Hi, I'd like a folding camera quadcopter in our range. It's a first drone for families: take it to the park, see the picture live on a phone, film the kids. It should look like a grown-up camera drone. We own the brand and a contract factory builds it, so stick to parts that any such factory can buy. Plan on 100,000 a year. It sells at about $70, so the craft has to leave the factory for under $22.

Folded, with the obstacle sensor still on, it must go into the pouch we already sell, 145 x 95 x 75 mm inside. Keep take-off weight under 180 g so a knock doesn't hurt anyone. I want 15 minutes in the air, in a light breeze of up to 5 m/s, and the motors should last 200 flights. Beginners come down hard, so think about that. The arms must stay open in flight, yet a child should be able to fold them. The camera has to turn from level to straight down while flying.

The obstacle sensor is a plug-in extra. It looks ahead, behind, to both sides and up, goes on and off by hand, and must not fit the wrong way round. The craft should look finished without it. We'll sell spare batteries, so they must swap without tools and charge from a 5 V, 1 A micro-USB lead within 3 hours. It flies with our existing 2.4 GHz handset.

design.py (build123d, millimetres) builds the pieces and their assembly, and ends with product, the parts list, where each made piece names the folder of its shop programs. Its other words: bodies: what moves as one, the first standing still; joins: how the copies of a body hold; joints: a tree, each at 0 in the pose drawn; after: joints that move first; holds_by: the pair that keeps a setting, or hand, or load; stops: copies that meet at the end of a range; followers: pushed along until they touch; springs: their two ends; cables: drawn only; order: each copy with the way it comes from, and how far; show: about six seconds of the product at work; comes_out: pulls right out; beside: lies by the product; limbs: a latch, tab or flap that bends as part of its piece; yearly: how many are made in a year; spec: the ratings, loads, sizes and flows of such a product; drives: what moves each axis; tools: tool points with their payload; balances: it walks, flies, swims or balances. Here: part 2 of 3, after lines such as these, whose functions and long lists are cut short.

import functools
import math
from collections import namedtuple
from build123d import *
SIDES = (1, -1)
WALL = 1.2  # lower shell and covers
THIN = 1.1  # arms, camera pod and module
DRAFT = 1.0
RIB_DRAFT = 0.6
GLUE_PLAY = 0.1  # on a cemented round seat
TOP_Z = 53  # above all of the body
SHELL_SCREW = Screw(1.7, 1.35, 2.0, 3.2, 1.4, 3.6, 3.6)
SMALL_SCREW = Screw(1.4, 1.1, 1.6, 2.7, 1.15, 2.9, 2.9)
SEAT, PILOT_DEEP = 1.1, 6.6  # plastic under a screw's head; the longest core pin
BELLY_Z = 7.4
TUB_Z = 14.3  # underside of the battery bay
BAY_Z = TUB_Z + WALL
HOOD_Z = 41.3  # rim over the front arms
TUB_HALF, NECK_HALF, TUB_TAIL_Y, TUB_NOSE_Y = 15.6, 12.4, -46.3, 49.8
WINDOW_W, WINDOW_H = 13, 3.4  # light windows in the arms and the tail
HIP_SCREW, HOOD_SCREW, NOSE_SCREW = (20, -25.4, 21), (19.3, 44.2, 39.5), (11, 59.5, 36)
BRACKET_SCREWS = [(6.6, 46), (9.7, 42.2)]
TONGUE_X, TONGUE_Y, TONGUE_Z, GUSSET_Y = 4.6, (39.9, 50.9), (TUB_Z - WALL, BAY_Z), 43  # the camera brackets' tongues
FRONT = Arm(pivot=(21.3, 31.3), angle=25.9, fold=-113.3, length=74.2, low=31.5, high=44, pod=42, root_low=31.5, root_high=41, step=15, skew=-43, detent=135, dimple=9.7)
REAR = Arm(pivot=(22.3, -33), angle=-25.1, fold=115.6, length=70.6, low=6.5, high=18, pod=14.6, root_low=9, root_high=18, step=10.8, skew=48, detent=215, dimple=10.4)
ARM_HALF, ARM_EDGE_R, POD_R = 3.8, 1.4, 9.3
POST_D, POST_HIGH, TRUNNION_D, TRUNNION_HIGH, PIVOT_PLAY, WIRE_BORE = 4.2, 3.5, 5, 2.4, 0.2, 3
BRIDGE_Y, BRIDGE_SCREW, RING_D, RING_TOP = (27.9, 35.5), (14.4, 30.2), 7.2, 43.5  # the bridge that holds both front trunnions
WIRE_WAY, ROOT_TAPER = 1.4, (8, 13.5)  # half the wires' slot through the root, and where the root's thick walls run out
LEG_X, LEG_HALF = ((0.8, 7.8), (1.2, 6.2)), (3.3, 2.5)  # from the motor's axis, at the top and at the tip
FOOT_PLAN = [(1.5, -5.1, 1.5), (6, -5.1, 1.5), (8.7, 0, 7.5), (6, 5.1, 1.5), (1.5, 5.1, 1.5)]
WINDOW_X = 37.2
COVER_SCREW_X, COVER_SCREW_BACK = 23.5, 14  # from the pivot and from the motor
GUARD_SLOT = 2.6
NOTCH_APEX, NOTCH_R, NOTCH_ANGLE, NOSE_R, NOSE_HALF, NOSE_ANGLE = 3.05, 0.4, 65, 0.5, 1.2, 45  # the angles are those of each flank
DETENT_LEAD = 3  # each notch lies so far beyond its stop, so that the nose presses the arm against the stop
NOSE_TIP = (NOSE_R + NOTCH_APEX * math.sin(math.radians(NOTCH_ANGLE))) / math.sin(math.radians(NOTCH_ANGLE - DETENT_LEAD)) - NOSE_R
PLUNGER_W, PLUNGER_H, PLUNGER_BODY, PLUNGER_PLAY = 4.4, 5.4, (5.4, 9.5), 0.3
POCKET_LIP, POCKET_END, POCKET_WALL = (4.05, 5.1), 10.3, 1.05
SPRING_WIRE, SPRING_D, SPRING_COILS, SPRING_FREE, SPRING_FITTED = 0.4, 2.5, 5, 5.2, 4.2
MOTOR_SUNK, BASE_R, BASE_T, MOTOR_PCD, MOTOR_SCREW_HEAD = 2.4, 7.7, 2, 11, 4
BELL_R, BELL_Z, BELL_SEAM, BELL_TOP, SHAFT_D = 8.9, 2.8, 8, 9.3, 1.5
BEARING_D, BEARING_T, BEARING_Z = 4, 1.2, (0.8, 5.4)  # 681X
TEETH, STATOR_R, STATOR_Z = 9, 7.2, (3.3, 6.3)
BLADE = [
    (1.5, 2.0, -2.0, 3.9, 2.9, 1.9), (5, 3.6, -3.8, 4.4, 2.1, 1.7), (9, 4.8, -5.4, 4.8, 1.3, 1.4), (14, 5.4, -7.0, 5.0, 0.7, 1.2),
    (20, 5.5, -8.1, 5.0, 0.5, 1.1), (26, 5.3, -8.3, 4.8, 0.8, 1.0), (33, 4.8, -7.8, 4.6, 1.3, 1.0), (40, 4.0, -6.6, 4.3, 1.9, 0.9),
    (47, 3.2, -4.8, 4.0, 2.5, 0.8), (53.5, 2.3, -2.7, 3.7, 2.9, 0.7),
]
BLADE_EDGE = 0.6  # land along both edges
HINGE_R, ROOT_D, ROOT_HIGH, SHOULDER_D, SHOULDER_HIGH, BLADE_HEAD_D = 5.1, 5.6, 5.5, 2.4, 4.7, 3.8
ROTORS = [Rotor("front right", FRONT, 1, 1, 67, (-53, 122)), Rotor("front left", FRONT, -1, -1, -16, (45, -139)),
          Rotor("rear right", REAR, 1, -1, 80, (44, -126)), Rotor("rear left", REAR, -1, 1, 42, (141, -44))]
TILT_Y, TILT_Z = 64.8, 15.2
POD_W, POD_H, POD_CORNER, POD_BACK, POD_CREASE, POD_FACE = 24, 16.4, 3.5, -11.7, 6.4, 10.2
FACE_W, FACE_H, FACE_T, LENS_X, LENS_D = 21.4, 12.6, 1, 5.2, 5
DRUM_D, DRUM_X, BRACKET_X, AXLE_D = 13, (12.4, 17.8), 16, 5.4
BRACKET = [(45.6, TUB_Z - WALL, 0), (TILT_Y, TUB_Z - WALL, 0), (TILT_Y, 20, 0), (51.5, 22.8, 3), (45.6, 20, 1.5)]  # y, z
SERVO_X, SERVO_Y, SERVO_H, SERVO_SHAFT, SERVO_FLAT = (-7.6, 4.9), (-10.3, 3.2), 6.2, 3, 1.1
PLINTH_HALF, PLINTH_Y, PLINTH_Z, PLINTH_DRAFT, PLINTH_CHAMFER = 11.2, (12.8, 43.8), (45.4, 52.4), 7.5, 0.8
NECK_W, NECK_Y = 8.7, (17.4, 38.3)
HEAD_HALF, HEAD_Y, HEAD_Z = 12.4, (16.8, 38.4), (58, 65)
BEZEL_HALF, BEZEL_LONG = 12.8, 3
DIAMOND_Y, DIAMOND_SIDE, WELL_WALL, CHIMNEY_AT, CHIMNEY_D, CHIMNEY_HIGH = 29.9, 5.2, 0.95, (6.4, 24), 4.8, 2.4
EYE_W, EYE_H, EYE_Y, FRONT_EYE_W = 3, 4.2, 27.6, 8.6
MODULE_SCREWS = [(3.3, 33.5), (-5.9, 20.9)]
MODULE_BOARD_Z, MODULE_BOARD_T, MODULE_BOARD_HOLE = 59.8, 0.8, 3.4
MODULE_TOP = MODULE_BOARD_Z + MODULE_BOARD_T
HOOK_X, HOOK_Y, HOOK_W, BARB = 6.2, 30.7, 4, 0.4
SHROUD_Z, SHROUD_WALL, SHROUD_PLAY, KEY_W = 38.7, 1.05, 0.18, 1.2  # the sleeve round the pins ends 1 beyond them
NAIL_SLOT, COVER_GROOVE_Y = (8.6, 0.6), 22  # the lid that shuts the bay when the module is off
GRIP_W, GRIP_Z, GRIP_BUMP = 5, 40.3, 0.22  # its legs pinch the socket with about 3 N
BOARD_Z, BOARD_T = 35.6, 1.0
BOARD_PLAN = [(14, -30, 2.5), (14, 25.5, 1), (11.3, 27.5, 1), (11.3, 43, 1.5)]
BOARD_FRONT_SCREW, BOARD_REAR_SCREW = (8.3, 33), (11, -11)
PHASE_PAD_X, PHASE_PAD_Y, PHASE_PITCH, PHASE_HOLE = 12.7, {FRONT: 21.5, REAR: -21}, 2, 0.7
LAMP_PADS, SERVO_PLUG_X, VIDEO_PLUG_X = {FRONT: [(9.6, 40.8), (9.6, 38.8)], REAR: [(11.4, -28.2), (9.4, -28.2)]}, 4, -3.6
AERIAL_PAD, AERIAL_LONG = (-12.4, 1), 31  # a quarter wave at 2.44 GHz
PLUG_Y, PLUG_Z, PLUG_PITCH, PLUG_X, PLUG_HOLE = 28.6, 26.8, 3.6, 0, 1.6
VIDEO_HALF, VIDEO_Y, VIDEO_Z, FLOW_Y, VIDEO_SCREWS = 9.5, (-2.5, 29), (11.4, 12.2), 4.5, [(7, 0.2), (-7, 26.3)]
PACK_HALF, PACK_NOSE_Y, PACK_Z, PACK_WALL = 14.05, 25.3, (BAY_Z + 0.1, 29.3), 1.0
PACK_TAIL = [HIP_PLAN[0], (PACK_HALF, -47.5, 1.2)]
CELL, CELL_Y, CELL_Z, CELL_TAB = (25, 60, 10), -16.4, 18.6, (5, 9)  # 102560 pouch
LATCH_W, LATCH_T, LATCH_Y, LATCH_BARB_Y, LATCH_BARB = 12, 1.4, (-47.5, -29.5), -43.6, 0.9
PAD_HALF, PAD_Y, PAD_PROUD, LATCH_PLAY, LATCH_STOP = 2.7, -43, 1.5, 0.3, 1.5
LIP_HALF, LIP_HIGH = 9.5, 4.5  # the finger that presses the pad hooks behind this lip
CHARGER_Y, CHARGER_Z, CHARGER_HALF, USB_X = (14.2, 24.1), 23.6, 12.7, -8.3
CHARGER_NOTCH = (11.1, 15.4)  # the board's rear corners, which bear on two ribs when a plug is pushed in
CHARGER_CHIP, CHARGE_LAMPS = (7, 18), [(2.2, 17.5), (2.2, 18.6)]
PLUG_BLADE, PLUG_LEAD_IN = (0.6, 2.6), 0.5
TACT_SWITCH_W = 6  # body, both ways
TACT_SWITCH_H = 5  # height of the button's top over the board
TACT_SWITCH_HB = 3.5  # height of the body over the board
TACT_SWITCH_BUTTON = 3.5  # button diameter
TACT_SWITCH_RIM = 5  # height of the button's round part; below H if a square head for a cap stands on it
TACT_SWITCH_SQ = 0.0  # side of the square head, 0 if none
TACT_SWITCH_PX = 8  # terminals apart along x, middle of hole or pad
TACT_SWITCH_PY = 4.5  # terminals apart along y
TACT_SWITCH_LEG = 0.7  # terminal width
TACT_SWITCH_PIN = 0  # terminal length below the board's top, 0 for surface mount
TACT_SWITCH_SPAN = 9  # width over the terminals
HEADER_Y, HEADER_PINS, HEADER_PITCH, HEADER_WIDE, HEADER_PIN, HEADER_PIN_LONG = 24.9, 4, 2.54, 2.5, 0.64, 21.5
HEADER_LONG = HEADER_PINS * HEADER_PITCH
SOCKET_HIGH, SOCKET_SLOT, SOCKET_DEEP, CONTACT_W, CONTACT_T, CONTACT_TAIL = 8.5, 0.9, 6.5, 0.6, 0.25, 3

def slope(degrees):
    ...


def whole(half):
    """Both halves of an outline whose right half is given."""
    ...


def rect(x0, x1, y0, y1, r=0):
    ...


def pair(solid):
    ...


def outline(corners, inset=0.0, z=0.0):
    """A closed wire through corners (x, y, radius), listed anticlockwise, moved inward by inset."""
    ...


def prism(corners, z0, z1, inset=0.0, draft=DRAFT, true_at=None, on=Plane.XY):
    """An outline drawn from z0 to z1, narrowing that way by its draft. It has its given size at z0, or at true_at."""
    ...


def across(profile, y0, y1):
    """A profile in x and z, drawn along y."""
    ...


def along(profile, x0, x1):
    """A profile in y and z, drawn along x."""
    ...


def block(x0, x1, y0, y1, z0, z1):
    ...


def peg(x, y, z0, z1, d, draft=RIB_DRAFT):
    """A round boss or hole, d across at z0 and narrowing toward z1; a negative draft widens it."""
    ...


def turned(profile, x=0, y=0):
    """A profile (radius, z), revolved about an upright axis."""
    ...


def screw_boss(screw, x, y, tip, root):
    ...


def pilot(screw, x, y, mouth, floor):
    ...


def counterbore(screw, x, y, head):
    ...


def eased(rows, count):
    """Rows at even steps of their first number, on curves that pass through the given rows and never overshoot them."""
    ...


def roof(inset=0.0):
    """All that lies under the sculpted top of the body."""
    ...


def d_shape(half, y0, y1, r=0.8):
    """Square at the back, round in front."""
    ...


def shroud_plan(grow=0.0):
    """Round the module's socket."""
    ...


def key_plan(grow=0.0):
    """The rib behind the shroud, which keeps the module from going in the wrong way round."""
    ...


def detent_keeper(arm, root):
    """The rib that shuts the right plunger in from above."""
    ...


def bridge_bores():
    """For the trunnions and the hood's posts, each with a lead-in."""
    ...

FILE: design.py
def make_pivot_bridge():
    """Shuts the front arms and their plungers in. Closed rings take the trunnions, so that the two arms' loads meet in its bar; its eyes sit on the hood's posts"""
    (px, py), (hx, hy, _), (back, front), top = FRONT.pivot, HOOD_SCREW, BRIDGE_Y, HOOD_Z + WALL
    eye = SHELL_SCREW.bore / 2 + SEAT + THIN
    with BuildPart() as bridge:
        add(prism(whole([(px - 1, back), (px + 1.9, front - 2), (hx + eye - 0.3, hy), (hx - eye + 0.3, hy), (13.6, front + 2.5, 3), (11.5, front, 3)]), HOOD_Z, top, draft=0))
        add(pair(peg(px, py, HOOD_Z, RING_TOP, RING_D)) + pair(peg(hx, hy, HOOD_Z, RING_TOP, 2 * eye)) + pair(detent_keeper(FRONT, HOOD_Z + 0.5)))
        add(bridge_bores() + pair(peg(*BRIDGE_SCREW, HOOD_Z - 1, top + 1, SHELL_SCREW.clear, 0)), mode=Mode.SUBTRACT)
    return bridge.part


# ---------------------------------------------------------------- arms


def beyond_step(arm, lift=0.0):
    """The room that the root gives up to the body: over the front arm, under the rear arm. lift moves its face into the arm."""
    run, shift = 1.6, 0.55 * lift
    if arm is FRONT:
        profile = [(-60, arm.root_high - lift), (shift, arm.root_high - lift), (shift + 2 * run, 2 * arm.high - arm.root_high - lift), (-60, 2 * arm.high - arm.root_high - lift)]
    else:
        profile = [(-60, -15), (150, -15), (150, arm.low + lift), (run + shift, arm.low + lift), (shift, arm.root_low + lift), (-60, arm.root_low + lift)]
    return Pos(arm.step, 0) * Rot(0, 0, -arm.skew) * across(profile, -130, 130)


def under_arm(arm, lift=0.0):
    return beyond_step(arm, lift) if arm is REAR else block(-60, 150, -60, 60, -15, arm.low + lift)


def deck_z(arm):
    """The face that the motor stands on."""
    return arm.pod - MOTOR_SUNK


def channel_plan(arm):
    """The hollow of the beam in plan; it narrows toward the root, which the stop loads."""
    half = [(ROOT_TAPER[0], WIRE_WAY), (ROOT_TAPER[1], ARM_HALF - THIN), (arm.length - 1, ARM_HALF - THIN)]
    return [*[(x, -y) for x, y in half], *half[::-1]]


def cover_screws(arm):
    return (COVER_SCREW_X, arm.length - COVER_SCREW_BACK)


def motor_screws():
    return [(MOTOR_PCD / 2 * math.cos(math.radians(a)), MOTOR_PCD / 2 * math.sin(math.radians(a))) for a in (0, 120, 240)]


def eye_bore(arm):
    r, low, wires = (POST_D + PIVOT_PLAY) / 2, arm.root_low, WIRE_BORE / 2
    return turned([(0, low - 1), (r + 0.2, low - 1), (r + 0.2, low), (r + 0.02, low + 0.2), (r, low + POST_HIGH + 0.2), (wires + 0.1, low + POST_HIGH + 0.7), (wires - 0.05, arm.root_high + 5), (0, arm.root_high + 5)])


def arm_hollow(arm):
    """What the core takes out of an arm, from below."""
    beam = prism(channel_plan(arm), arm.low - 1, arm.high - THIN, true_at=arm.low)
    beam -= peg(arm.length, 0, deck_z(arm) - THIN, arm.high, 2 * (POD_R + 0.15 + THIN), -DRAFT)
    if arm is FRONT:
        beam -= beyond_step(arm, THIN)
    pod = peg(arm.length, 0, arm.low - 1, deck_z(arm) - THIN, 2 * (POD_R - THIN + slope(DRAFT)), DRAFT)
    wire_way = prism(rect(0, ROOT_TAPER[0] + 2, -WIRE_WAY, WIRE_WAY), arm.low - 1, arm.root_high - THIN - 0.9, true_at=arm.low + 0.5)
    return [beam, pod, wire_way]


def lit_side(arm):
    """The front arms shine ahead, the rear arms astern."""
    return 1 if arm is FRONT else -1


def rim_notches(arm):
    """The slot for a propeller guard's clip, and the light window."""
    window = rect(WINDOW_X - WINDOW_W / 2 - 0.1, WINDOW_X + WINDOW_W / 2 + 0.1, *sorted(lit_side(arm) * y for y in (1, 40)))
    return [block(arm.length + POD_R - 2, arm.length + 40, -GUARD_SLOT / 2, GUARD_SLOT / 2, arm.low - 1, arm.low + GUARD_SLOT),
            prism(window, arm.low - 1, arm.low + WINDOW_H + 0.05, true_at=arm.low)]


@functools.cache
def right_arm(arm):
    deck, r = deck_z(arm), TRUNNION_D / 2
    with BuildPart() as part:
        add(prism([(-ARM_HALF, -ARM_HALF, ARM_HALF), (arm.length, -ARM_HALF), (arm.length, ARM_HALF), (-ARM_HALF, ARM_HALF, ARM_HALF)], arm.low, arm.high))
        fillet(part.faces().sort_by(Axis.Z)[-1].edges().filter_by(lambda e: e.center().X < arm.length - 1), ARM_EDGE_R)
        add(peg(arm.length, 0, arm.pod, arm.high + 1, 2 * (POD_R + 0.15), -DRAFT), mode=Mode.SUBTRACT)
        add(peg(arm.length, 0, arm.low, arm.pod, 2 * POD_R, DRAFT))
        add(beyond_step(arm), mode=Mode.SUBTRACT)
        add(peg(arm.dimple, 0, arm.root_high - 0.2, arm.root_high + 1, 1.6, -30), mode=Mode.SUBTRACT)
        # the hollow trunnion, through which the wires leave on the axis, and the two detent notches
        top, ring = arm.root_high + TRUNNION_HIGH, arm.root_high + 0.15
        add(turned([(0, ring - 1.6), (r + 0.75, ring - 1.6), (r + 0.7, ring), (r, ring), (r, top - 0.3), (r - 0.3, top), (0, top)]))
        mouth = [(NOTCH_APEX + 1.5, side * 1.5 * slope(NOTCH_ANGLE)) for side in (-1, 1)]
        notch = prism([(NOTCH_APEX, 0, NOTCH_R), *mouth], arm.root_low - 1, arm.root_high + 0.5, draft=-RIB_DRAFT, true_at=arm.root_low + 1)
        lead = math.copysign(DETENT_LEAD, arm.fold)
        add([Rot(0, 0, arm.detent - arm.angle - turn) * notch for turn in (-lead, arm.fold + lead)], mode=Mode.SUBTRACT)
        add([*arm_hollow(arm), eye_bore(arm), *rim_notches(arm)], mode=Mode.SUBTRACT)
        # the motor's well and its holes, and the cover's bosses
        add(peg(arm.length, 0, deck, arm.pod + 1, 2 * BASE_R + 0.2, -DRAFT), mode=Mode.SUBTRACT)
        with BuildSketch(Plane.XY.offset(deck + 1)):
            with Locations((arm.length, 0)):
                Circle(2)
                with Locations(*motor_screws()):
                    Circle(0.9)
                with Locations((-5.6, 0)):
                    RectangleRounded(3.6, 3.6, 0.8)
        extrude(amount=-THIN - 1.5, mode=Mode.SUBTRACT)
        seat = arm.low + 1.3 + SEAT
        add([screw_boss(SMALL_SCREW, x, 0, seat, arm.high - 0.6) for x in cover_screws(arm)])
        add([pilot(SMALL_SCREW, x, 0, seat - 1, arm.high - THIN - 0.3) for x in cover_screws(arm)], mode=Mode.SUBTRACT)
    return part.part


def leg(arm, inset=0.0):
    """The front leg, or the rear foot, under the motor."""
    top = arm.low + THIN / 2 + inset
    if arm is REAR:
        return Pos(arm.length, 0) * prism(FOOT_PLAN, top, inset, inset, 4)
    return Pos(arm.length, 0) * Solid.make_loft([outline(rect(*x, -half, half, 1.8), inset, z) for x, half, z in zip(LEG_X, LEG_HALF, (top, inset))], ruled=True)


def collar(arm):
    """Plugs into the motor pod and stands on its deck, so that a knock on the leg doesn't bend the cover"""
    r, foot, top, side = POD_R - THIN - 0.12, arm.low + THIN - 0.1, deck_z(arm) - THIN, LEG_HALF[0] - THIN - 0.05
    heads, clear = top - 1.6, MOTOR_SCREW_HEAD / 2 + 0.2  # under and beside the motor's screws
    gaps = [prism(rect(-POD_R, 0, -side, side), foot - 1, top + 1, draft=-RIB_DRAFT),
            *[Rot(0, 0, math.degrees(math.atan2(y, x))) * prism(rect(0, POD_R, -clear, clear), heads, top + 1, draft=-DRAFT) for x, y in motor_screws()]]
    parts = [peg(0, 0, foot, top, 2 * r, DRAFT) - [peg(0, 0, foot, top + 1, 2 * (r - THIN), -RIB_DRAFT), *gaps]]
    if arm is FRONT:  # ribs over three of the leg's walls
        ribs = [rect(-r, r, side, LEG_HALF[0]), rect(-r, r, -LEG_HALF[0], -side), rect(LEG_X[0][0], LEG_X[0][0] + THIN, -r, r)]
        parts += [prism(rib, foot, heads - 0.1, 0.02, RIB_DRAFT) & peg(0, 0, foot, top, 2 * r - THIN, 0) for rib in ribs]
    return [Pos(arm.length, 0) * part for part in parts]


def cover_holes(arm):
    return [counterbore(SMALL_SCREW, x, 0, arm.low + 1.3) for x in cover_screws(arm)]


@functools.cache
def right_arm_cover(arm):
    """Closes the arm from below, flush with its rim, and carries the leg."""
    inner = ARM_HALF - THIN - 0.15
    with BuildPart() as cover:
        with BuildSketch(Plane.XY.offset(arm.low - 1)):
            with Locations((arm.length, 0)):
                Circle(POD_R - THIN - 0.1)
                Rectangle(arm.length - ARM_HALF - 0.7, 2 * WIRE_WAY - 0.3, align=(Align.MAX, Align.CENTER))
                Rectangle(POD_R - 0.1, GUARD_SLOT - 0.2, align=(Align.MIN, Align.CENTER))
            add(Face(outline(channel_plan(arm), 0.15)))
        extrude(amount=6)
        add(under_arm(arm, THIN), mode=Mode.INTERSECT)
        add(under_arm(arm), mode=Mode.SUBTRACT)
        add(leg(arm))
        add([peg(x, 0, arm.low + 0.5, arm.low + 1.3 + SEAT, 2 * inner - 0.1, 0) for x in cover_screws(arm)])
        add([leg(arm, THIN), *cover_holes(arm)], mode=Mode.SUBTRACT)
        add(collar(arm))
    return cover.part


def other_hand(part):
    with BuildPart() as mirrored:
        add(part)
        mirror(about=Plane.XZ, mode=Mode.REPLACE)
    return mirrored.part


def make_front_right_arm():
    return right_arm(FRONT)


def make_front_left_arm():
    return other_hand(right_arm(FRONT))


def make_rear_right_arm():
    return right_arm(REAR)


def make_rear_left_arm():
    return other_hand(right_arm(REAR))


def make_front_arm_cover():
    return right_arm_cover(FRONT)


def make_rear_right_arm_cover():
    return right_arm_cover(REAR)


def make_rear_left_arm_cover():
    return other_hand(right_arm_cover(REAR))


def make_detent_plunger():
    """z runs from the pivot outward, and y up; the nose's ends are sloped, so that the arm's eye pushes it back as it goes on."""
    shoulder, back = PLUNGER_BODY
    apex, half = NOSE_TIP - NOSE_R * (1 / math.sin(math.radians(NOSE_ANGLE)) - 1), PLUNGER_H / 2 - 0.1
    flank = apex + NOSE_HALF / slope(NOSE_ANGLE)
    nose = prism([(0, apex, NOSE_R), (NOSE_HALF, flank), (NOSE_HALF, shoulder + 0.1), (-NOSE_HALF, shoulder + 0.1), (-NOSE_HALF, flank)], -half, half, draft=0, on=Plane.XZ)
    ends = [(half - 1.3, NOSE_TIP - 0.3), (half - 0.05, NOSE_TIP + 1), (half, back)]
    with BuildPart() as plunger:
        add(prism(rect(-PLUNGER_W / 2, PLUNGER_W / 2, -PLUNGER_H / 2, PLUNGER_H / 2, 0.6), back, shoulder, draft=RIB_DRAFT))
        add(nose & along([*ends, *[(-y, z) for y, z in reversed(ends)]], -PLUNGER_W, PLUNGER_W))
        add(peg(0, 0, back + 1, POCKET_END - SPRING_FITTED, SPRING_D + 0.3), mode=Mode.SUBTRACT)
    return plunger.part


def make_detent_spring():
    with BuildPart() as spring:
        with BuildSketch():
            Circle(SPRING_D / 2)
            Circle(SPRING_D / 2 - SPRING_WIRE, mode=Mode.SUBTRACT)
        extrude(amount=SPRING_FITTED)
    return spring.part


def make_arm_lamp():
    """A white LED on a strip, lying on the arm's cover"""
    with BuildPart() as lamp:
        Box(7, 2.6, 0.6, align=(Align.CENTER, Align.CENTER, Align.MIN))
        Box(3, 1.4, 1.6, align=(Align.CENTER, Align.CENTER, Align.MIN))
    return lamp.part


# ---------------------------------------------------------------- blades


def camber(row, t):
    """A point on a blade's middle surface: t is 0 at the trailing edge and 1 at the leading edge."""
    x, lead, trail, lead_z, trail_z, _ = row
    return Vector(x, trail + (lead - trail) * t, trail_z + (lead_z - trail_z) * t + 0.18 * (lead - trail) * t * (1 - t))


def blade_section(row):
    steps = [k / 6 for k in range(7)]
    half = [(BLADE_EDGE + (row[5] - BLADE_EDGE) * math.sin(math.pi * t ** 1.4)) / 2 for t in steps]
    upper, lower = ([camber(row, t) + (0, 0, way * h) for t, h in zip(steps, half)] for way in SIDES)
    return Wire([Edge.make_spline(upper, parameters=steps), Edge.make_line(upper[-1], lower[-1]), Edge.make_spline(lower[::-1], parameters=steps), Edge.make_line(lower[0], upper[0])])


def blade_bore():
    r, head = SHOULDER_D / 2 + 0.1, BLADE_HEAD_D / 2 + 0.1
    return turned([(0, -1), (r + 0.06, -1), (r, SHOULDER_HIGH - 0.15), (head, SHOULDER_HIGH - 0.15), (head, ROOT_HIGH + 1), (0, ROOT_HIGH + 1)])


@functools.cache
def make_blade_a():
    """Turns anticlockwise. It lies along x from its hinge, and z = 0 is the top of the bell."""
    r = ROOT_D / 2
    with BuildPart() as blade:
        add(Solid.make_loft([blade_section(row) for row in eased(BLADE, 14)]))
        add(turned([(0, 0.05), (r - 0.08, 0.05), (r, 3.4), (r - 0.05, ROOT_HIGH), (0, ROOT_HIGH)]))
        add(blade_bore(), mode=Mode.SUBTRACT)
    return blade.part


def make_blade_b():
    return other_hand(make_blade_a())


def cross_recess(z, span):
    return [Pos(0, 0, z) * Rot(0, 0, a) * across([(-span / 2, 0.1), (-0.3, -0.35 * span), (0.3, -0.35 * span), (span / 2, 0.1)], -0.2, 0.2) for a in (0, 90)]


def make_blade_screw():
    """M1.6 shoulder screw; its shoulder seats on the bell at z = 0."""
    r, head, top = SHOULDER_D / 2, BLADE_HEAD_D / 2, SHOULDER_HIGH + 1
    with BuildPart() as screw:
        add(turned([(0, -1.7), (0.8, -1.7), (0.8, 0), (r, 0), (r, SHOULDER_HIGH), (head, SHOULDER_HIGH), (head, top - 0.25), (head - 0.3, top), (0, top)]))
        add(cross_recess(top, 2.2), mode=Mode.SUBTRACT)
    return screw.part


def pan_screw(d, head, high, long, point):
    """A cross-recessed pan head screw, from the face under its head."""
    tip = [(0, -long), (0.15, -long), (d / 2, point - long)] if point else [(0, -long), (d / 2 - 0.2, -long), (d / 2, 0.2 - long)]
    with BuildPart() as screw:
        add(turned([*tip, (d / 2, 0), (head / 2, 0), (head / 2, 0.55 * high), (0.34 * head, high), (0, high)]))
        add(cross_recess(high, 0.55 * head), mode=Mode.SUBTRACT)
    return screw.part


def make_motor_screw():
    """M1.6 x 3. Its dry patch locks it, as liquid lockers crack PC-ABS; at 0.04 N m the collar bears on the deck with 13 MPa."""
    with BuildPart() as screw:
        add([pan_screw(1.6, 3, 1.3, 3, 0), peg(0, 0, 0, 0.4, MOTOR_SCREW_HEAD, 0)])
    return screw.part


def tapping(screw, long):
    return pan_screw(screw.d, screw.head, screw.high, long, 0.8 * screw.d)


# ---------------------------------------------------------------- motor, bought as a unit; its leads leave toward -x


def make_motor_base():
    tube = BEARING_D / 2 + 0.6
    with BuildPart() as base:
        add(turned([(BEARING_D / 2, 0), (BASE_R, 0), (BASE_R, BASE_T), (tube, BASE_T), (tube, BEARING_Z[1] + BEARING_T), (BEARING_D / 2, BEARING_Z[1] + BEARING_T),
                    (BEARING_D / 2, BEARING_Z[1]), (1.6, BEARING_Z[1]), (1.6, BEARING_Z[0] + BEARING_T), (BEARING_D / 2, BEARING_Z[0] + BEARING_T)]))
        with Locations(*motor_screws()):
            Hole(0.8)
        with Locations((-BASE_R, 0, 0)):
            Box(7.6, 3.6, 2 * BASE_T, mode=Mode.SUBTRACT)
    return base.part


def stator_teeth():
    with BuildSketch() as teeth:
        Circle(STATOR_R)
        Circle(STATOR_R - 0.5, mode=Mode.SUBTRACT)
        with PolarLocations(STATOR_R, TEETH, start_angle=180 / TEETH):
            Rectangle(2, 1, mode=Mode.SUBTRACT)
        with PolarLocations(0.68 * STATOR_R, TEETH):
            Rectangle(0.56 * STATOR_R, 1.1)
        Circle(3.4)
        Circle(BEARING_D / 2 + 0.6, mode=Mode.SUBTRACT)
    return teeth.sketch


def make_motor_stator():
    teeth = stator_teeth()
    with BuildPart() as stator:
        extrude(Pos(0, 0, STATOR_Z[0]) * teeth, amount=STATOR_Z[1] - STATOR_Z[0])
    return stator.part


def make_motor_winding():
    low, high = STATOR_Z[0] - 0.9, STATOR_Z[1] + 0.9
    coil = Solid.make_loft([Plane.YZ * outline(rect(-w, w, low, high, 0.9), 0, x) for x, w in ((3.7, 1.15), (6.4, 1.9))], ruled=True)
    coil -= block(3, 7, -0.55, 0.55, *STATOR_Z)
    with BuildPart() as winding:
        with PolarLocations(0, TEETH):
            add(coil)
        add(turned([(3, low + 0.1), (4.1, low + 0.1), (4.1, low + 0.6), (3, low + 0.6)]))  # the links from coil to coil
    return winding.part


def make_motor_bearing():
    r, bore = BEARING_D / 2, SHAFT_D / 2
    with BuildPart() as bearing:
        add(turned([(bore, 0), (1.1, 0), (1.1, 0.1), (1.65, 0.1), (1.65, 0), (r, 0), (r, BEARING_T), (1.65, BEARING_T), (1.65, BEARING_T - 0.1), (1.1, BEARING_T - 0.1), (1.1, BEARING_T), (bore, BEARING_T)]))
    return bearing.part


def make_motor_bell():
    """The blade screws stand on x."""
    under, hub = BELL_TOP - 0.8, BEARING_Z[1] + BEARING_T + 0.05
    with BuildPart() as bell:
        add(turned([(BELL_R - 0.5, BELL_Z), (BELL_R, BELL_Z), (BELL_R, BELL_SEAM - 0.15), (BELL_R - 0.15, BELL_SEAM), (BELL_R, BELL_SEAM + 0.15), (BELL_R, BELL_TOP - 0.4),
                    (BELL_R - 0.4, BELL_TOP), (1.5, BELL_TOP), (1.2, BELL_TOP - 0.3), (SHAFT_D / 2, BELL_TOP - 0.3),
                    (SHAFT_D / 2, hub), (1.1, hub), (2.2, hub + 0.8), (2.2, under), (BELL_R - 0.5, under)]))
        with BuildSketch(Plane.XY.offset(under)) as windows:
            Circle(BELL_R - 1.4)
            Circle(3, mode=Mode.SUBTRACT)
            Rectangle(2 * BELL_R, 3.8, mode=Mode.SUBTRACT)
            Rectangle(2.2, 2 * BELL_R, mode=Mode.SUBTRACT)
            fillet(windows.vertices(), 0.4)
        extrude(amount=1, mode=Mode.SUBTRACT)
        with Locations((HINGE_R, 0, under), (-HINGE_R, 0, under)):
            Cylinder(1.6, 1, align=(Align.CENTER, Align.CENTER, Align.MAX))
            Cylinder(0.8, 4, mode=Mode.SUBTRACT)
    return bell.part


def make_motor_magnet():
    with BuildPart() as magnet:
        add(turned([(STATOR_R + 0.2, STATOR_Z[0] - 0.2), (BELL_R - 0.5, STATOR_Z[0] - 0.2), (BELL_R - 0.5, STATOR_Z[1] + 0.2), (STATOR_R + 0.2, STATOR_Z[1] + 0.2)]))
    return magnet.part


def make_motor_shaft():
    """With its retaining clip."""
    r, clip = SHAFT_D / 2, BEARING_Z[0] - 0.05
    with BuildPart() as shaft:
        add(turned([(0, 0.1), (r, 0.1), (r, clip - 0.3), (1.4, clip - 0.3), (1.4, clip), (r, clip), (r, BELL_TOP), (0, BELL_TOP)]))
    return shaft.part


# ---------------------------------------------------------------- camera; the pod's pieces have z forward and y down, from the tilt axis


def pod_section(w=POD_W, h=POD_H, r=POD_CORNER):
    return rect(-w / 2, w / 2, -h / 2, h / 2, r)


def pod_cup(inset=0.0):
    lean = lambda z: inset + (POD_CREASE - z) * slope(DRAFT)
    levels = [(lean(POD_CREASE + inset), POD_CREASE + inset), (lean(POD_BACK + 1.5), POD_BACK + 1.5 + 0.45 * inset), (lean(POD_BACK) + 1.5 - 0.55 * inset, POD_BACK + inset)]
    return Solid.make_loft([outline(pod_section(), *level) for level in levels], ruled=True)


def axle_holes(reach=3):
    return pair(Solid.make_cylinder(AXLE_D / 2 + PIVOT_PLAY / 2, reach + 2, Plane((POD_W / 2 - 2, 0, 0), z_dir=(1, 0, 0))))


def make_camera_pod():
    floor = POD_BACK + THIN
    with BuildPart() as pod:
        add(pod_cup())
        add([pod_cup(THIN), *axle_holes()], mode=Mode.SUBTRACT)
        # ribs that make the servo's pocket, and the slot that passes the leads' plugs
        ribs = [prism(rect(x - 0.7, x + 0.7, SERVO_H / 2 + 0.03, POD_H / 2), floor - 0.2, 1, draft=RIB_DRAFT) for x in (SERVO_X[0] + 2, SERVO_X[1] - 2)]
        ribs += [rib.mirror(Plane.XZ) for rib in ribs]
        ribs += [prism(rect(x - 0.55, x + 0.55, -0.6, 2.6), floor - 0.2, floor + 2.8, draft=0) for x in (SERVO_X[0] - 0.6, SERVO_X[1] + 0.6)]
        ribs.append(block(SERVO_X[0] + 2, SERVO_X[1] - 2, -0.6, 0.6, floor - 0.2, SERVO_Y[0]))
        add([rib & pod_cup(THIN / 2) for rib in ribs])
        add(prism(rect(5.4, 10.2, 1.4, 4.8, 0.6), POD_BACK - 1, floor + 0.5, draft=0), mode=Mode.SUBTRACT)
    return pod.part


def pod_nose(inset=0.0):
    """The bevelled front of the pod."""
    face = POD_FACE - (FACE_T + 0.1 + inset) * bool(inset)
    part = (face - POD_CREASE) / (POD_FACE - POD_CREASE)
    front = pod_section(POD_W + (FACE_W - POD_W) * part, POD_H + (FACE_H - POD_H) * part, POD_CORNER - 0.5 * part)
    return Solid.make_loft([outline(pod_section(), 2 * inset, POD_CREASE), outline(front, 2 * inset, face)], ruled=True)


def face_plate_plan():
    return pod_section(FACE_W - 1.8, FACE_H - 1.8, POD_CORNER - 1.3)


def make_camera_front():
    with BuildPart() as front:
        add(pod_nose())
        add(prism(pod_section(), POD_CREASE, POD_CREASE - 1.6, THIN + 0.1, 3))  # lip
        add([pod_nose(THIN), prism(pod_section(), POD_CREASE, POD_CREASE - 2, 2 * THIN, 0)], mode=Mode.SUBTRACT)
        add(prism(face_plate_plan(), POD_FACE - FACE_T - 0.1, POD_FACE + 1, draft=0), mode=Mode.SUBTRACT)
        add([peg(x, 0, SERVO_Y[1], POD_FACE - FACE_T - 0.6, 1.8, -DRAFT) for x in (SERVO_X[0] + 2, -1.5)])  # posts on the servo
        with Locations((LENS_X, 0, POD_FACE)):
            Hole((LENS_D + GLUE_PLAY) / 2)
    return front.part


def make_face_plate():
    with BuildPart() as plate:
        add(prism(face_plate_plan(), 0, FACE_T, 0.1, 0))
        with Locations((LENS_X, 0, FACE_T)):
            Hole(LENS_D / 2 + 0.1)
    return plate.part


def make_camera_module():
    """Sensor board, holder and lens barrel."""
    back, mouth = SERVO_Y[1] + 0.3, POD_FACE - 0.4
    with BuildPart() as camera:
        add([block(-4, 4, -4, 4, back, back + 0.8), block(-3.2, 3.2, -3.2, 3.2, back, POD_FACE - FACE_T - 0.1 - THIN)])
        add(turned([(0, back + 1), (LENS_D / 2, back + 1), (LENS_D / 2, mouth), (1.9, mouth), (1.2, mouth - 0.6), (0.7, mouth - 0.35), (0, mouth - 0.25)]))
    return camera.part


def make_servo_case():
    """A 1.7 g micro servo, whose shaft lies on the tilt axis"""
    with BuildPart() as case:
        add(prism(rect(-SERVO_H / 2, SERVO_H / 2, *SERVO_Y, 0.6), *SERVO_X, draft=0, on=Plane.YZ))
        add(Solid.make_cylinder(SERVO_SHAFT / 2 + 0.05, 3, Plane.YZ.offset(SERVO_X[0])), mode=Mode.SUBTRACT)
    return case.part


def flatted(grow, x0, x1):
    """The servo's shaft with its two flats, along x."""
    return Solid.make_cylinder(SERVO_SHAFT / 2 + grow, x1 - x0, Plane.YZ.offset(x0)) & block(x0, x1, -SERVO_FLAT - grow, SERVO_FLAT + grow, -5, 5)


def make_servo_shaft():
    with BuildPart() as shaft:
        add([flatted(0, SERVO_X[0] - 2.7, SERVO_X[0] - 0.2), Solid.make_cylinder(SERVO_SHAFT / 2, 3.25, Plane.YZ.offset(SERVO_X[0] - 0.3))])
    return shaft.part


def bracket_body(inset=0.0):
    """Drum and flat arm; the hollow side faces the pod."""
    x0 = DRUM_X[0] - inset
    drum = Plane.YZ * peg(TILT_Y, TILT_Z, x0, DRUM_X[1] - inset, DRUM_D - 2 * inset, DRAFT)
    if not inset:
        drum = drum.fillet(0.8, drum.faces().sort_by(Axis.X)[-1].edges())
    return drum + prism(BRACKET, x0, BRACKET_X - inset, inset, true_at=DRUM_X[0], on=Plane.YZ)


def bracket_screw_holes(low=0):
    return [peg(x, y, TONGUE_Z[1], low, SMALL_SCREW.clear, -RIB_DRAFT) for x, y in BRACKET_SCREWS]


def bracket_gusset():
    """Widens the neck between the bracket's arm and its tongue, clear of the folded rear motor."""
    return prism([(DRUM_X[0], GUSSET_Y), (BRACKET_X - 0.2, BRACKET[0][0]), (BRACKET_X - 0.2, BRACKET[0][0] + 1), (DRUM_X[0], BRACKET[0][0] + 1)], TONGUE_Z[0] + 0.07, TONGUE_Z[1], draft=0)

@functools.cache
def make_right_camera_bracket():
    with BuildPart() as bracket:
        add(bracket_body())
        with Locations((sum(DRUM_X) / 2, TILT_Y, TILT_Z + DRUM_D / 2 - 0.85)):
            Sphere(1, rotation=(0, 90, 0))  # the pip on the drum; it strips from the mould
        add(bracket_body(THIN), mode=Mode.SUBTRACT)
        # two ribs, the axle with a socket for the servo's shaft, and the tongue that is screwed under the lower shell
        for z0, z1 in ((TONGUE_Z[0] + 0.5, TONGUE_Z[1]), (TONGUE_Z[1] + 1.2, TONGUE_Z[1] + 1.2 + THIN)):
            add(prism(rect(BRACKET[0][0], TILT_Y - 1.8, z0, z1), DRUM_X[1], DRUM_X[0], draft=RIB_DRAFT, true_at=DRUM_X[0], on=Plane.YZ) & bracket_body(THIN / 2))
        end = 0.5 - SERVO_X[0]
        add(Plane.YZ * peg(TILT_Y, TILT_Z, DRUM_X[1] - 0.5, end, AXLE_D + 0.1))
        socket = Solid.make_loft([Plane.YZ * outline(rect(TILT_Y - 1.55, TILT_Y + 1.55, TILT_Z - SERVO_FLAT - 0.02, TILT_Z + SERVO_FLAT + 0.02, 0.5), inset, x)
                                  for inset, x in ((-0.03, end - 1), (0.07, DRUM_X[1] - THIN))], ruled=True)
        add(socket, mode=Mode.SUBTRACT)
        add([prism(rect(*TONGUE_Y, *TONGUE_Z), DRUM_X[0], TONGUE_X, draft=RIB_DRAFT, on=Plane.YZ), bracket_gusset()])
        add(bracket_screw_holes(), mode=Mode.SUBTRACT)
    return bracket.part


def make_left_camera_bracket():
    with BuildPart() as bracket:
        add(make_right_camera_bracket())
        mirror(about=Plane.YZ, mode=Mode.REPLACE)
    return bracket.part


# ---------------------------------------------------------------- obstacle module


def plinth_plan():
    return d_shape(PLINTH_HALF, *PLINTH_Y, 1.6)


def plinth(inset=0.0):
    return prism(plinth_plan(), PLINTH_Z[0] - inset, PLINTH_Z[1] - inset, inset, PLINTH_DRAFT, true_at=PLINTH_Z[0])


def hook_windows(low=PLINTH_Z[1] - THIN - 0.1):
    return pair(block(HOOK_X - 0.1, HOOK_X + 1.1, HOOK_Y - HOOK_W / 2 - 0.1, HOOK_Y + HOOK_W / 2 + 0.1, low, PLINTH_Z[1] + 1))


def pin_slot(z0, z1):
    half = HEADER_PITCH * (HEADER_PINS - 1) / 2 + 0.8
    return prism(rect(-half, half, HEADER_Y - 0.6, HEADER_Y + 0.6, 0.5), z0, z1, draft=0)


def make_module_plinth():
    deck, catch = PLINTH_Z[1] - THIN, PLINTH_Z[0] - WALL
    with BuildPart() as base:
        add(Solid.make_loft([outline(plinth_plan(), (z - PLINTH_Z[0]) * slope(PLINTH_DRAFT) + cut, z)
                             for z, cut in ((PLINTH_Z[0], 0), (PLINTH_Z[1] - PLINTH_CHAMFER, 0), (PLINTH_Z[1], PLINTH_CHAMFER))], ruled=True))
        add([plinth(THIN), *hook_windows()], mode=Mode.SUBTRACT)
        # the keyed shroud finds the roof's opening, and then the socket, before the pins touch
        add([prism(plan, SHROUD_Z, deck + 0.3, draft=-RIB_DRAFT) for plan in (shroud_plan(SHROUD_WALL), key_plan())])
        add([prism(shroud_plan(), SHROUD_Z - 1, deck, draft=RIB_DRAFT, true_at=SHROUD_Z), prism(shroud_plan(0.3), SHROUD_Z, SHROUD_Z + 0.6, draft=35), pin_slot(deck - 1, deck + 2)], mode=Mode.SUBTRACT)
        # two hooks that snap under the upper shell, ramped both ways, so that the module pulls off at about 12 N
        hook = [(HOOK_X - 1.25, deck + 0.3), (HOOK_X - 1.1, catch - 1.55), (HOOK_X - 0.05, catch - 1.55), (HOOK_X + 0.1 + BARB, catch - 0.65), (HOOK_X + 0.1 + BARB, catch - 0.45),
                (HOOK_X, catch + 0.05), (HOOK_X - 0.1, deck), (HOOK_X - 0.1, deck + 0.3)]
        add(pair(across(hook, HOOK_Y - HOOK_W / 2, HOOK_Y + HOOK_W / 2) & prism(rect(0, 9, HOOK_Y - HOOK_W / 2, HOOK_Y + HOOK_W / 2), deck + 0.5, catch - 2, 0.01, RIB_DRAFT)))
        add([peg(x, y, deck - 1, deck + 2, SMALL_SCREW.clear, 0) for x, y in MODULE_SCREWS], mode=Mode.SUBTRACT)
    return base.part


def cover_hollow(grow=0.0):
    return prism(d_shape(PLINTH_HALF, PLINTH_Y[0], PLINTH_Y[1] - 4), PLINTH_Z[0] - 1, TOP_Z, 1.6 - grow) & roof(THIN - grow)


def make_bay_cover():
    """Lies flush with the roof. The module's socket is pinched between its two legs, whose bumps strip from the mould."""
    floor, (back, front), (slot_w, slot_deep) = PLINTH_Z[0], PLINTH_Y, NAIL_SLOT
    face = HEADER_WIDE / 2 + 0.05
    leg = [(face - 0.06, floor + 1.4), (face, GRIP_Z + 1.5), (face - GRIP_BUMP, GRIP_Z + 0.6), (face + 0.1, GRIP_Z), (face + 1.02, GRIP_Z), (face + 1.09, floor + 1.4)]
    with BuildPart() as cover:
        add(prism(d_shape(PLINTH_HALF, back, front), floor, TOP_Z, draft=DRAFT) & roof())
        add(cover_hollow(), mode=Mode.SUBTRACT)
        add(block(-TUB_HALF, TUB_HALF, COVER_GROOVE_Y - 0.25, COVER_GROOVE_Y + 0.25, floor, TOP_Z) - roof(0.2), mode=Mode.SUBTRACT)
        add(prism(rect(-slot_w / 2, slot_w / 2, back - 1, back + slot_deep), floor - 1, TOP_Z, draft=-DRAFT), mode=Mode.SUBTRACT)
        ends = prism(rect(-GRIP_W / 2, GRIP_W / 2, back, front), GRIP_Z, floor + 2, draft=-RIB_DRAFT)
        add([along([(HEADER_Y + side * y, z) for y, z in leg], -GRIP_W, GRIP_W) & ends for side in SIDES])
    return cover.part


def head_plan():
    return rect(-HEAD_HALF, HEAD_HALF, *HEAD_Y, 0.8)


def neck(inset=0.0):
    return prism(d_shape(NECK_W, *NECK_Y, 1.6), HEAD_Z[0] + 0.5 + inset, PLINTH_Z[1] + inset, inset, true_at=HEAD_Z[0])


def make_module_neck():
    """The neck, with the floor of the head."""
    floor = HEAD_Z[0] + THIN
    with BuildPart() as part:
        add([prism(head_plan(), HEAD_Z[0], floor, draft=0), neck()])
        add([neck(THIN), pin_slot(PLINTH_Z[1] - 1, PLINTH_Z[1] + 2)], mode=Mode.SUBTRACT)
        # ribs under the board, which also locate the cap, and the screw holes
        add([rib for y in (HEAD_Y[0] + THIN + 0.7, HEAD_Y[1] - THIN - 0.7) for rib in pair(block(NECK_W, HEAD_HALF - THIN - 0.1, y - 0.6, y + 0.6, floor, MODULE_BOARD_Z))])
        add([peg(x, y, PLINTH_Z[1] - 1, PLINTH_Z[1] + 2, SMALL_SCREW.clear, 0) for x, y in MODULE_SCREWS], mode=Mode.SUBTRACT)
    return part.part


def head(inset=0.0):
    return prism(head_plan(), HEAD_Z[0] + THIN - inset, HEAD_Z[1] - inset, inset, true_at=HEAD_Z[0] + THIN)


def head_eyes():
    """A window in each side, open to the cap's rim."""
    z0, z1 = HEAD_Z[0], HEAD_Z[0] + THIN + EYE_H
    sides = pair(prism(rect(HEAD_HALF - 2, 40, EYE_Y - EYE_W / 2, EYE_Y + EYE_W / 2), z0, z1))
    return [*sides, prism(rect(-EYE_W / 2, EYE_W / 2, -20, HEAD_Y[0] + 2), z0, z1), prism(rect(-FRONT_EYE_W / 2, FRONT_EYE_W / 2, HEAD_Y[1] - 2, 70), z0, z1)]


def chimney_bore():
    return peg(*CHIMNEY_AT, MODULE_TOP, HEAD_Z[1] + 4, CHIMNEY_D - 1.8)


def diamond(z0, z1, grow=0.0, draft=RIB_DRAFT):
    half = DIAMOND_SIDE / 2 + grow
    return Pos(0, DIAMOND_Y) * Rot(0, 0, 45) * prism(rect(-half, half, -half, half, 0.6 + grow), z0, z1, draft=draft, true_at=MODULE_TOP)


def make_module_cap():
    top, seat = HEAD_Z[1], PLINTH_Z[1] + THIN
    with BuildPart() as cap:
        add(head())
        fillet(cap.faces().sort_by(Axis.Z)[-1].edges(), 0.5)
        add([head(THIN), *head_eyes()], mode=Mode.SUBTRACT)
        add(peg(*CHIMNEY_AT, top - 0.3, top + CHIMNEY_HIGH, CHIMNEY_D, 2))
        # the chimney runs on down over its emitter, and a well that stands on the board shuts the receiver off from all five
        add([peg(*CHIMNEY_AT, MODULE_TOP + 1.4, top - 0.5, CHIMNEY_D + 0.1, -RIB_DRAFT), diamond(MODULE_TOP, top - 0.5, WELL_WALL, -RIB_DRAFT)])
        add([chimney_bore(), diamond(MODULE_TOP - 1, top + 1)], mode=Mode.SUBTRACT)
        # screw bosses, and pins that hold the board down
        add([screw_boss(SMALL_SCREW, x, y, seat, top - 0.5) for x, y in MODULE_SCREWS])
        add([pilot(SMALL_SCREW, x, y, seat - 1, top - 2) for x, y in MODULE_SCREWS], mode=Mode.SUBTRACT)
        for y in (HEAD_Y[0] + THIN, HEAD_Y[1] - THIN):
            add(pair(prism(rect(NECK_W + 0.2, NECK_W + 1.2, y - 0.6 - 0.6 * (y > EYE_Y), y + 0.6 + 0.6 * (y < EYE_Y)), MODULE_BOARD_Z + MODULE_BOARD_T, top - 0.6, draft=-RIB_DRAFT)))
    return cap.part


def make_module_bezel():
    """The hooded front of the head; z runs forward from the cap's face, y down from its middle."""
    half = (HEAD_Z[1] - HEAD_Z[0]) / 2 + 0.2
    rim = rect(-BEZEL_HALF, BEZEL_HALF, -half, half, 2.8)
    with BuildPart() as bezel:
        add(prism(rim, 0, BEZEL_LONG))
        add(prism(rim, BEZEL_LONG + 0.5, THIN, 1.0, 5), mode=Mode.SUBTRACT)
        for x in (-FRONT_EYE_W / 2 + 0.65, FRONT_EYE_W / 2 - 0.65):  # tongues that locate it in the cap's window
            add(block(x - 0.45, x + 0.45, -EYE_H / 2 + 0.4, EYE_H / 2 + 0.1, -1, 0.5))
        with Locations((0, 0.25, 0)):
            Box(FRONT_EYE_W - 2.2, EYE_H - 0.6, 6, mode=Mode.SUBTRACT)
    return bezel.part


def header_pins():
    return [(k - (HEADER_PINS - 1) / 2) * HEADER_PITCH for k in range(HEADER_PINS)]


def module_board_plan():
    return rect(-HEAD_HALF + THIN + 0.25, HEAD_HALF - THIN - 0.25, HEAD_Y[0] + THIN + 0.25, HEAD_Y[1] - THIN - 0.25, 0.6)


def make_module_board():
    with BuildPart() as board:
        add(prism(module_board_plan(), 0, MODULE_BOARD_T, draft=0))
        with Locations(*MODULE_SCREWS):
            Hole(MODULE_BOARD_HOLE / 2)
        with Locations(*[(x, HEADER_Y) for x in header_pins()]):
            Hole(0.5)
    return board.part


def make_module_header():
    """The strip of the stacking header; z = 0 is the underside of the module's board"""
    with BuildPart() as header:
        Box(HEADER_LONG, HEADER_WIDE, 2.5, align=(Align.CENTER, Align.CENTER, Align.MAX))
        with Locations(*[(x, 0) for x in header_pins()]):
            Box(HEADER_PIN, HEADER_PIN, 6, mode=Mode.SUBTRACT)
    return header.part


def make_header_pin():
    with BuildPart() as pin:
        with Locations((0, 0, MODULE_BOARD_T + 0.6)):
            Box(HEADER_PIN, HEADER_PIN, HEADER_PIN_LONG, align=(Align.CENTER, Align.CENTER, Align.MAX))
        chamfer(pin.faces().sort_by(Axis.Z)[0].edges(), 0.15)
    return pin.part


def make_side_emitter():
    """A side-looking infrared LED; it shines along +y."""
    with BuildPart() as led:
        Box(2.4, 1.3, 2.3, align=(Align.CENTER, Align.CENTER, Align.MIN))
        with Locations(Location((0, 0.65, 1.2), (-90, 0, 0))):
            Sphere(1, arc_size1=0, align=(Align.CENTER, Align.CENTER, Align.MIN))
    return led.part


def make_top_emitter():
    with BuildPart() as led:
        Box(2.3, 2.3, 1.2, align=(Align.CENTER, Align.CENTER, Align.MIN))
        Cylinder(0.9, 2.1, align=(Align.CENTER, Align.CENTER, Align.MIN))
        with Locations((0, 0, 2.1)):
            Sphere(0.9, arc_size1=0, align=(Align.CENTER, Align.CENTER, Align.MIN))
    return led.part


def make_infrared_receiver():
    with BuildPart() as receiver:
        Box(4.4, 3.4, 2.4, align=(Align.CENTER, Align.CENTER, Align.MIN))
        Box(3.4, 2.2, 4, align=(Align.CENTER, Align.CENTER, Align.MIN))
        with Locations((0, 0, 4)):
            Cylinder(1.1, 3.4, rotation=(0, 90, 0))
    return receiver.part


# ---------------------------------------------------------------- boards and their parts


def phase_pads(arm, side):
    return [(side * PHASE_PAD_X, PHASE_PAD_Y[arm] + k * PHASE_PITCH) for k in (-1, 0, 1)]


def lamp_pads(arm, side):
    return [(side * x, y) for x, y in LAMP_PADS[arm]]


def plug_pads():
    return [(PLUG_X + side * PLUG_PITCH / 2, PLUG_Y) for side in SIDES]


def make_main_board():
    with BuildPart() as board:
        add(prism(whole(BOARD_PLAN), 0, BOARD_T, draft=0))
        for (x, y), screw in ((BOARD_FRONT_SCREW, SHELL_SCREW), (BOARD_REAR_SCREW, SMALL_SCREW)):
            with Locations((x, y), (-x, y)):
                Hole(screw.clear / 2)
        with Locations(*[(x, HEADER_Y) for x in header_pins()]):
            Hole(0.5)
        with Locations(*plug_pads()):
            Hole(PLUG_HOLE / 2)
        with Locations(*[pad for rotor in ROTORS for pad in phase_pads(rotor.arm, rotor.side) + lamp_pads(rotor.arm, rotor.side)], AERIAL_PAD):
            Hole(PHASE_HOLE / 2)
    return board.part


def make_tact_switch_body():
    side, pin = TACT_SWITCH_W / 2, TACT_SWITCH_PX / 2
    leg = [(side - 0.3, 1), (side - 0.3, 1.3), (side + 0.7, 1.3), (side + 0.7, 0.3), (TACT_SWITCH_SPAN / 2, 0.3), (TACT_SWITCH_SPAN / 2, 0), (side + 0.4, 0), (side + 0.4, 1)]
    if TACT_SWITCH_PIN:  # kinked, so that it holds in the board until it is soldered
        leg = [(side - 0.3, 1), (side - 0.3, 1.3), (pin + 0.15, 1.3), (pin + 0.15, 0), (TACT_SWITCH_SPAN / 2, -1), (pin + 0.15, -2), (pin + 0.1, -TACT_SWITCH_PIN),
               (pin - 0.1, -TACT_SWITCH_PIN), (pin - 0.15, -2), (TACT_SWITCH_SPAN / 2 - 0.3, -1), (pin - 0.15, 0), (pin - 0.15, 1)]
    with BuildPart() as body:
        with Locations((0, 0, (TACT_SWITCH_HB - 0.4) / 2)):
            Box(TACT_SWITCH_W, TACT_SWITCH_W, TACT_SWITCH_HB - 0.4)
        with Locations((0, 0, TACT_SWITCH_HB - 0.2)):
            Box(TACT_SWITCH_W - 0.3, TACT_SWITCH_W - 0.3, 0.4)  # the steel cover
        with Locations(*[(s * 0.38 * TACT_SWITCH_W, t * 0.38 * TACT_SWITCH_W, TACT_SWITCH_HB + 0.1) for s in (-1, 1) for t in (-1, 1)]):
            Cylinder(0.07 * TACT_SWITCH_W, 0.2)  # the pegs that rivet it on
        with Locations((0, 0, TACT_SWITCH_HB)):
            Cylinder(TACT_SWITCH_BUTTON / 2 + 0.1, 2.6, mode=Mode.SUBTRACT)
        for y in (-TACT_SWITCH_PY / 2, TACT_SWITCH_PY / 2):
            with BuildSketch(Plane.XZ.offset(y)):
                with BuildLine():
                    Polyline(*leg, close=True)
                make_face()
                mirror(about=Plane.YZ)
            extrude(amount=TACT_SWITCH_LEG / 2, both=True)
    return body.part


def make_tact_switch_button():
    with BuildPart() as button:
        with Locations((0, 0, TACT_SWITCH_HB - 0.8)):
            Cylinder(TACT_SWITCH_BUTTON / 2, TACT_SWITCH_RIM - TACT_SWITCH_HB + 0.8, align=(Align.CENTER, Align.CENTER, Align.MIN))
        chamfer(button.faces().sort_by(Axis.Z)[-1].edges(), 0.15)
        if TACT_SWITCH_SQ:
            with Locations((0, 0, (TACT_SWITCH_RIM + TACT_SWITCH_H) / 2)):
                Box(TACT_SWITCH_SQ, TACT_SWITCH_SQ, TACT_SWITCH_H - TACT_SWITCH_RIM)  # a cap presses onto it
    return button.part


def make_module_socket():
    with BuildPart() as strip:
        Box(HEADER_LONG, HEADER_WIDE, SOCKET_HIGH, align=(Align.CENTER, Align.CENTER, Align.MIN))
        for side, deep, taper in ((SOCKET_SLOT, SOCKET_DEEP, 0), (1.5 * SOCKET_SLOT, 0.3, 45)):  # the slots, and their lead-ins
            with BuildSketch(Plane.XY.offset(SOCKET_HIGH)):
                with GridLocations(HEADER_PITCH, 0, HEADER_PINS, 1):
                    Rectangle(side, side)
            extrude(amount=-deep, taper=taper, mode=Mode.SUBTRACT)
        with GridLocations(HEADER_PITCH, 0, HEADER_PINS, 1):
            Box(CONTACT_W, CONTACT_T, SOCKET_HIGH, mode=Mode.SUBTRACT)
    return strip.part


def make_socket_contact():
    """A fork whose prongs bear on the pin."""
    root = SOCKET_HIGH - SOCKET_DEEP
    with BuildPart() as contact:
        add(block(-CONTACT_W / 2, CONTACT_W / 2, -CONTACT_T / 2, CONTACT_T / 2, -CONTACT_TAIL, root))
        add(block(-SOCKET_SLOT / 2, SOCKET_SLOT / 2, -CONTACT_W / 2, CONTACT_W / 2, root, SOCKET_HIGH - 1.5))
        add(block(-HEADER_PIN / 2, HEADER_PIN / 2, -1, 1, root + 0.6, SOCKET_HIGH), mode=Mode.SUBTRACT)
    return contact.part


def blades(*sections):
    """Both poles, through sections (y, how far it stands off the blade's faces, and off its edges)."""
    t, w = (size / 2 for size in PLUG_BLADE)
    return [Solid.make_loft([Plane.XZ * outline(rect(x - t - a, x + t + a, PLUG_Z - w - b, PLUG_Z + w + b), 0, -y) for y, a, b in sections], ruled=True) for x, _ in plug_pads()]


def make_battery_plug():
    """Two-pole blade plug that hangs under the main board; its blades are pointed."""
    tip = PACK_NOSE_Y - 4.4
    with BuildPart() as plug:
        add(block(PLUG_X - 4, PLUG_X + 4, PACK_NOSE_Y + 0.4, PLUG_Y + 2.9, PLUG_Z - 2.3, BOARD_Z))
        add(blades((tip, -0.2, -0.4), (tip + 0.7, 0, 0), (PLUG_Y, 0, 0)))
        add([peg(x, y, BOARD_Z, BOARD_Z + BOARD_T + 0.6, 1.4, 0) for x, y in plug_pads()])
    return plug.part


def make_battery_socket():
    """Its funnels catch the blades 0.7 off centre; the bay allows 0.3."""
    mouth = PACK_NOSE_Y - 0.1
    with BuildPart() as socket:
        add(block(PLUG_X - 3.6, PLUG_X + 3.6, PACK_NOSE_Y - 6, mouth, CHARGER_Z + BOARD_T, PACK_Z[1] - 0.2))
        add(blades((PACK_NOSE_Y - 5, 0.03, 0.25), (mouth - 1, 0.03, 0.25), (mouth, 0.03 + PLUG_LEAD_IN, PLUG_LEAD_IN)), mode=Mode.SUBTRACT)
    return socket.part


def make_charging_socket():
    """Micro-USB B receptacle; its mouth is 6.9 x 1.85."""
    mouth = [(-2.7, 0.3), (2.7, 0.3), (3.45, 1.05), (3.45, 2.15), (-3.45, 2.15), (-3.45, 1.05)]
    with BuildPart() as socket:
        add(prism(mouth, 0, 5, -0.3, 0, on=Plane.XZ))
        add(prism(mouth, 0, 3.6, draft=0, on=Plane.XZ), mode=Mode.SUBTRACT)
        add(block(-2.5, 2.5, -3.7, -0.9, 1.3, 1.9))
    return socket.part


def make_video_board():
    """Wi-Fi video board, sold as a unit with its flow camera."""
    with BuildPart() as board:
        add(prism(rect(-VIDEO_HALF, VIDEO_HALF, *VIDEO_Y, 1), *VIDEO_Z, draft=0))
        with Locations(*VIDEO_SCREWS):
            Hole(SMALL_SCREW.clear / 2)
        for x0, x1, y0, y1, high in ((-5, 4, 4, 13, 0.9), (-7, -1, 15.5, 21.5, 0.9), (2, 7, 16, 20, 1.2), (-3.6, 2, 25, 28.6, 1.7), (3, 8.6, 25, 28.6, 1.7)):  # processor, radio, memory, two sockets
            add(block(x0, x1, y0, y1, VIDEO_Z[1], VIDEO_Z[1] + high))
    return board.part


def make_flow_camera():
    low = BELLY_Z - 0.4
    with BuildPart() as camera:
        add(block(-3.2, 3.2, -3.2, 3.2, VIDEO_Z[0] - 2, VIDEO_Z[0]))
        add(turned([(0, low + 0.3), (1, low + 0.5), (1.8, low), (2.5, low), (2.5, VIDEO_Z[0] - 1), (0, VIDEO_Z[0] - 1)]))
    return camera.part




def pack_plan():
    return whole([*PACK_TAIL, (PACK_HALF, PACK_NOSE_Y, 1.6)])


def pack(inset=0.0):
    return prism(pack_plan(), PACK_Z[1] + inset, PACK_Z[0] + inset, inset, RIB_DRAFT, true_at=PACK_Z[1])


def socket_notches():
    z = CHARGER_Z + BOARD_T - 0.1
    return [prism(rect(USB_X - 3.9, PLUG_X + 3.7, PACK_NOSE_Y - 2, 70), z, PACK_Z[1] + 1, draft=-DRAFT)]


def charger_vents(z0, z1):
    """Slots over and under the charger."""
    x, y = CHARGER_CHIP
    return [prism(rect(x + step - 0.6, x + step + 0.6, y - 1.5, y + 3.5, 0.5), z0, z1, draft=0) for step in (-2.4, 0, 2.4)]


def pull_lip():
    z0, z1 = PACK_Z[0] + 0.5, PACK_Z[0] - LIP_HIGH
    hollow = prism(rect(1.2 - LIP_HALF, LIP_HALF - 1.2, LATCH_Y[0] - 1, 0, 1.2), z1 - 1, z0 + 1, draft=RIB_DRAFT, true_at=PACK_Z[0])
    return (prism(pack_plan(), z0, z1, draft=RIB_DRAFT, true_at=PACK_Z[1]) & prism(rect(-LIP_HALF, LIP_HALF, -60, TUB_TAIL_Y - 0.3), z0, z1, draft=RIB_DRAFT)) - hollow


def make_battery_case():
    z, (tip, root), half = PACK_Z[0], LATCH_Y, LATCH_W / 2
    floor = z + PACK_WALL
    with BuildPart() as case:
        add(pack())
        add([pack(PACK_WALL), *socket_notches(), *charger_vents(z - 1, floor + 1)], mode=Mode.SUBTRACT)
        # the latch: a thickened tongue in the floor, with a barb on each side of its finger pad, and the lip behind it
        add(along([(tip, floor - 0.2), (root + 6, floor - 0.2), (root + 6, floor), (root + 3, z + LATCH_T), (tip, z + LATCH_T)], -half, half))
        slot = whole([(half + 1, tip - 1), (half + 1, root), (half, root), (half, tip)])
        add(prism(slot, z - 1, z + LATCH_T + 0.2, draft=0), mode=Mode.SUBTRACT)
        add(along([(LATCH_BARB_Y, z + 0.2), (LATCH_BARB_Y, BAY_Z - LATCH_BARB), (LATCH_BARB_Y + 0.6, BAY_Z - LATCH_BARB), (LATCH_BARB_Y + 3.4, z + 0.2)], 0.1 - half, half - 0.1))
        add(along([(PAD_Y - 0.95, z + 0.2), (PAD_Y - 0.65, TUB_Z - PAD_PROUD), (PAD_Y + 0.65, TUB_Z - PAD_PROUD), (PAD_Y + 0.95, z + 0.2)], -PAD_HALF, PAD_HALF))
        add(pull_lip())
        # shelves that keep the cell clear of the latch, ribs under the board, and the stops behind it
        add([shelf for x in (8, 10.6) for shelf in pair(block(x - 0.5, x + 0.5, LATCH_BARB_Y - 0.6, CELL_Y + CELL[1] / 2 - 1, floor - 0.2, CELL_Z - 0.5))])
        x, y = CHARGER_NOTCH
        for middle in (y + 2, CHARGER_Y[1] - 2):
            add(pair(prism(rect(x + 0.4, PACK_HALF - 0.6, middle - 0.5, middle + 0.5), CHARGER_Z, floor - 0.2, draft=-RIB_DRAFT)))
        add(pair(prism(rect(x + 0.15, PACK_HALF - 0.4, y - 1.4, y, 0.4), CHARGER_Z + BOARD_T + 1.2, floor - 0.2, draft=-RIB_DRAFT, true_at=CHARGER_Z)))
    return case.part
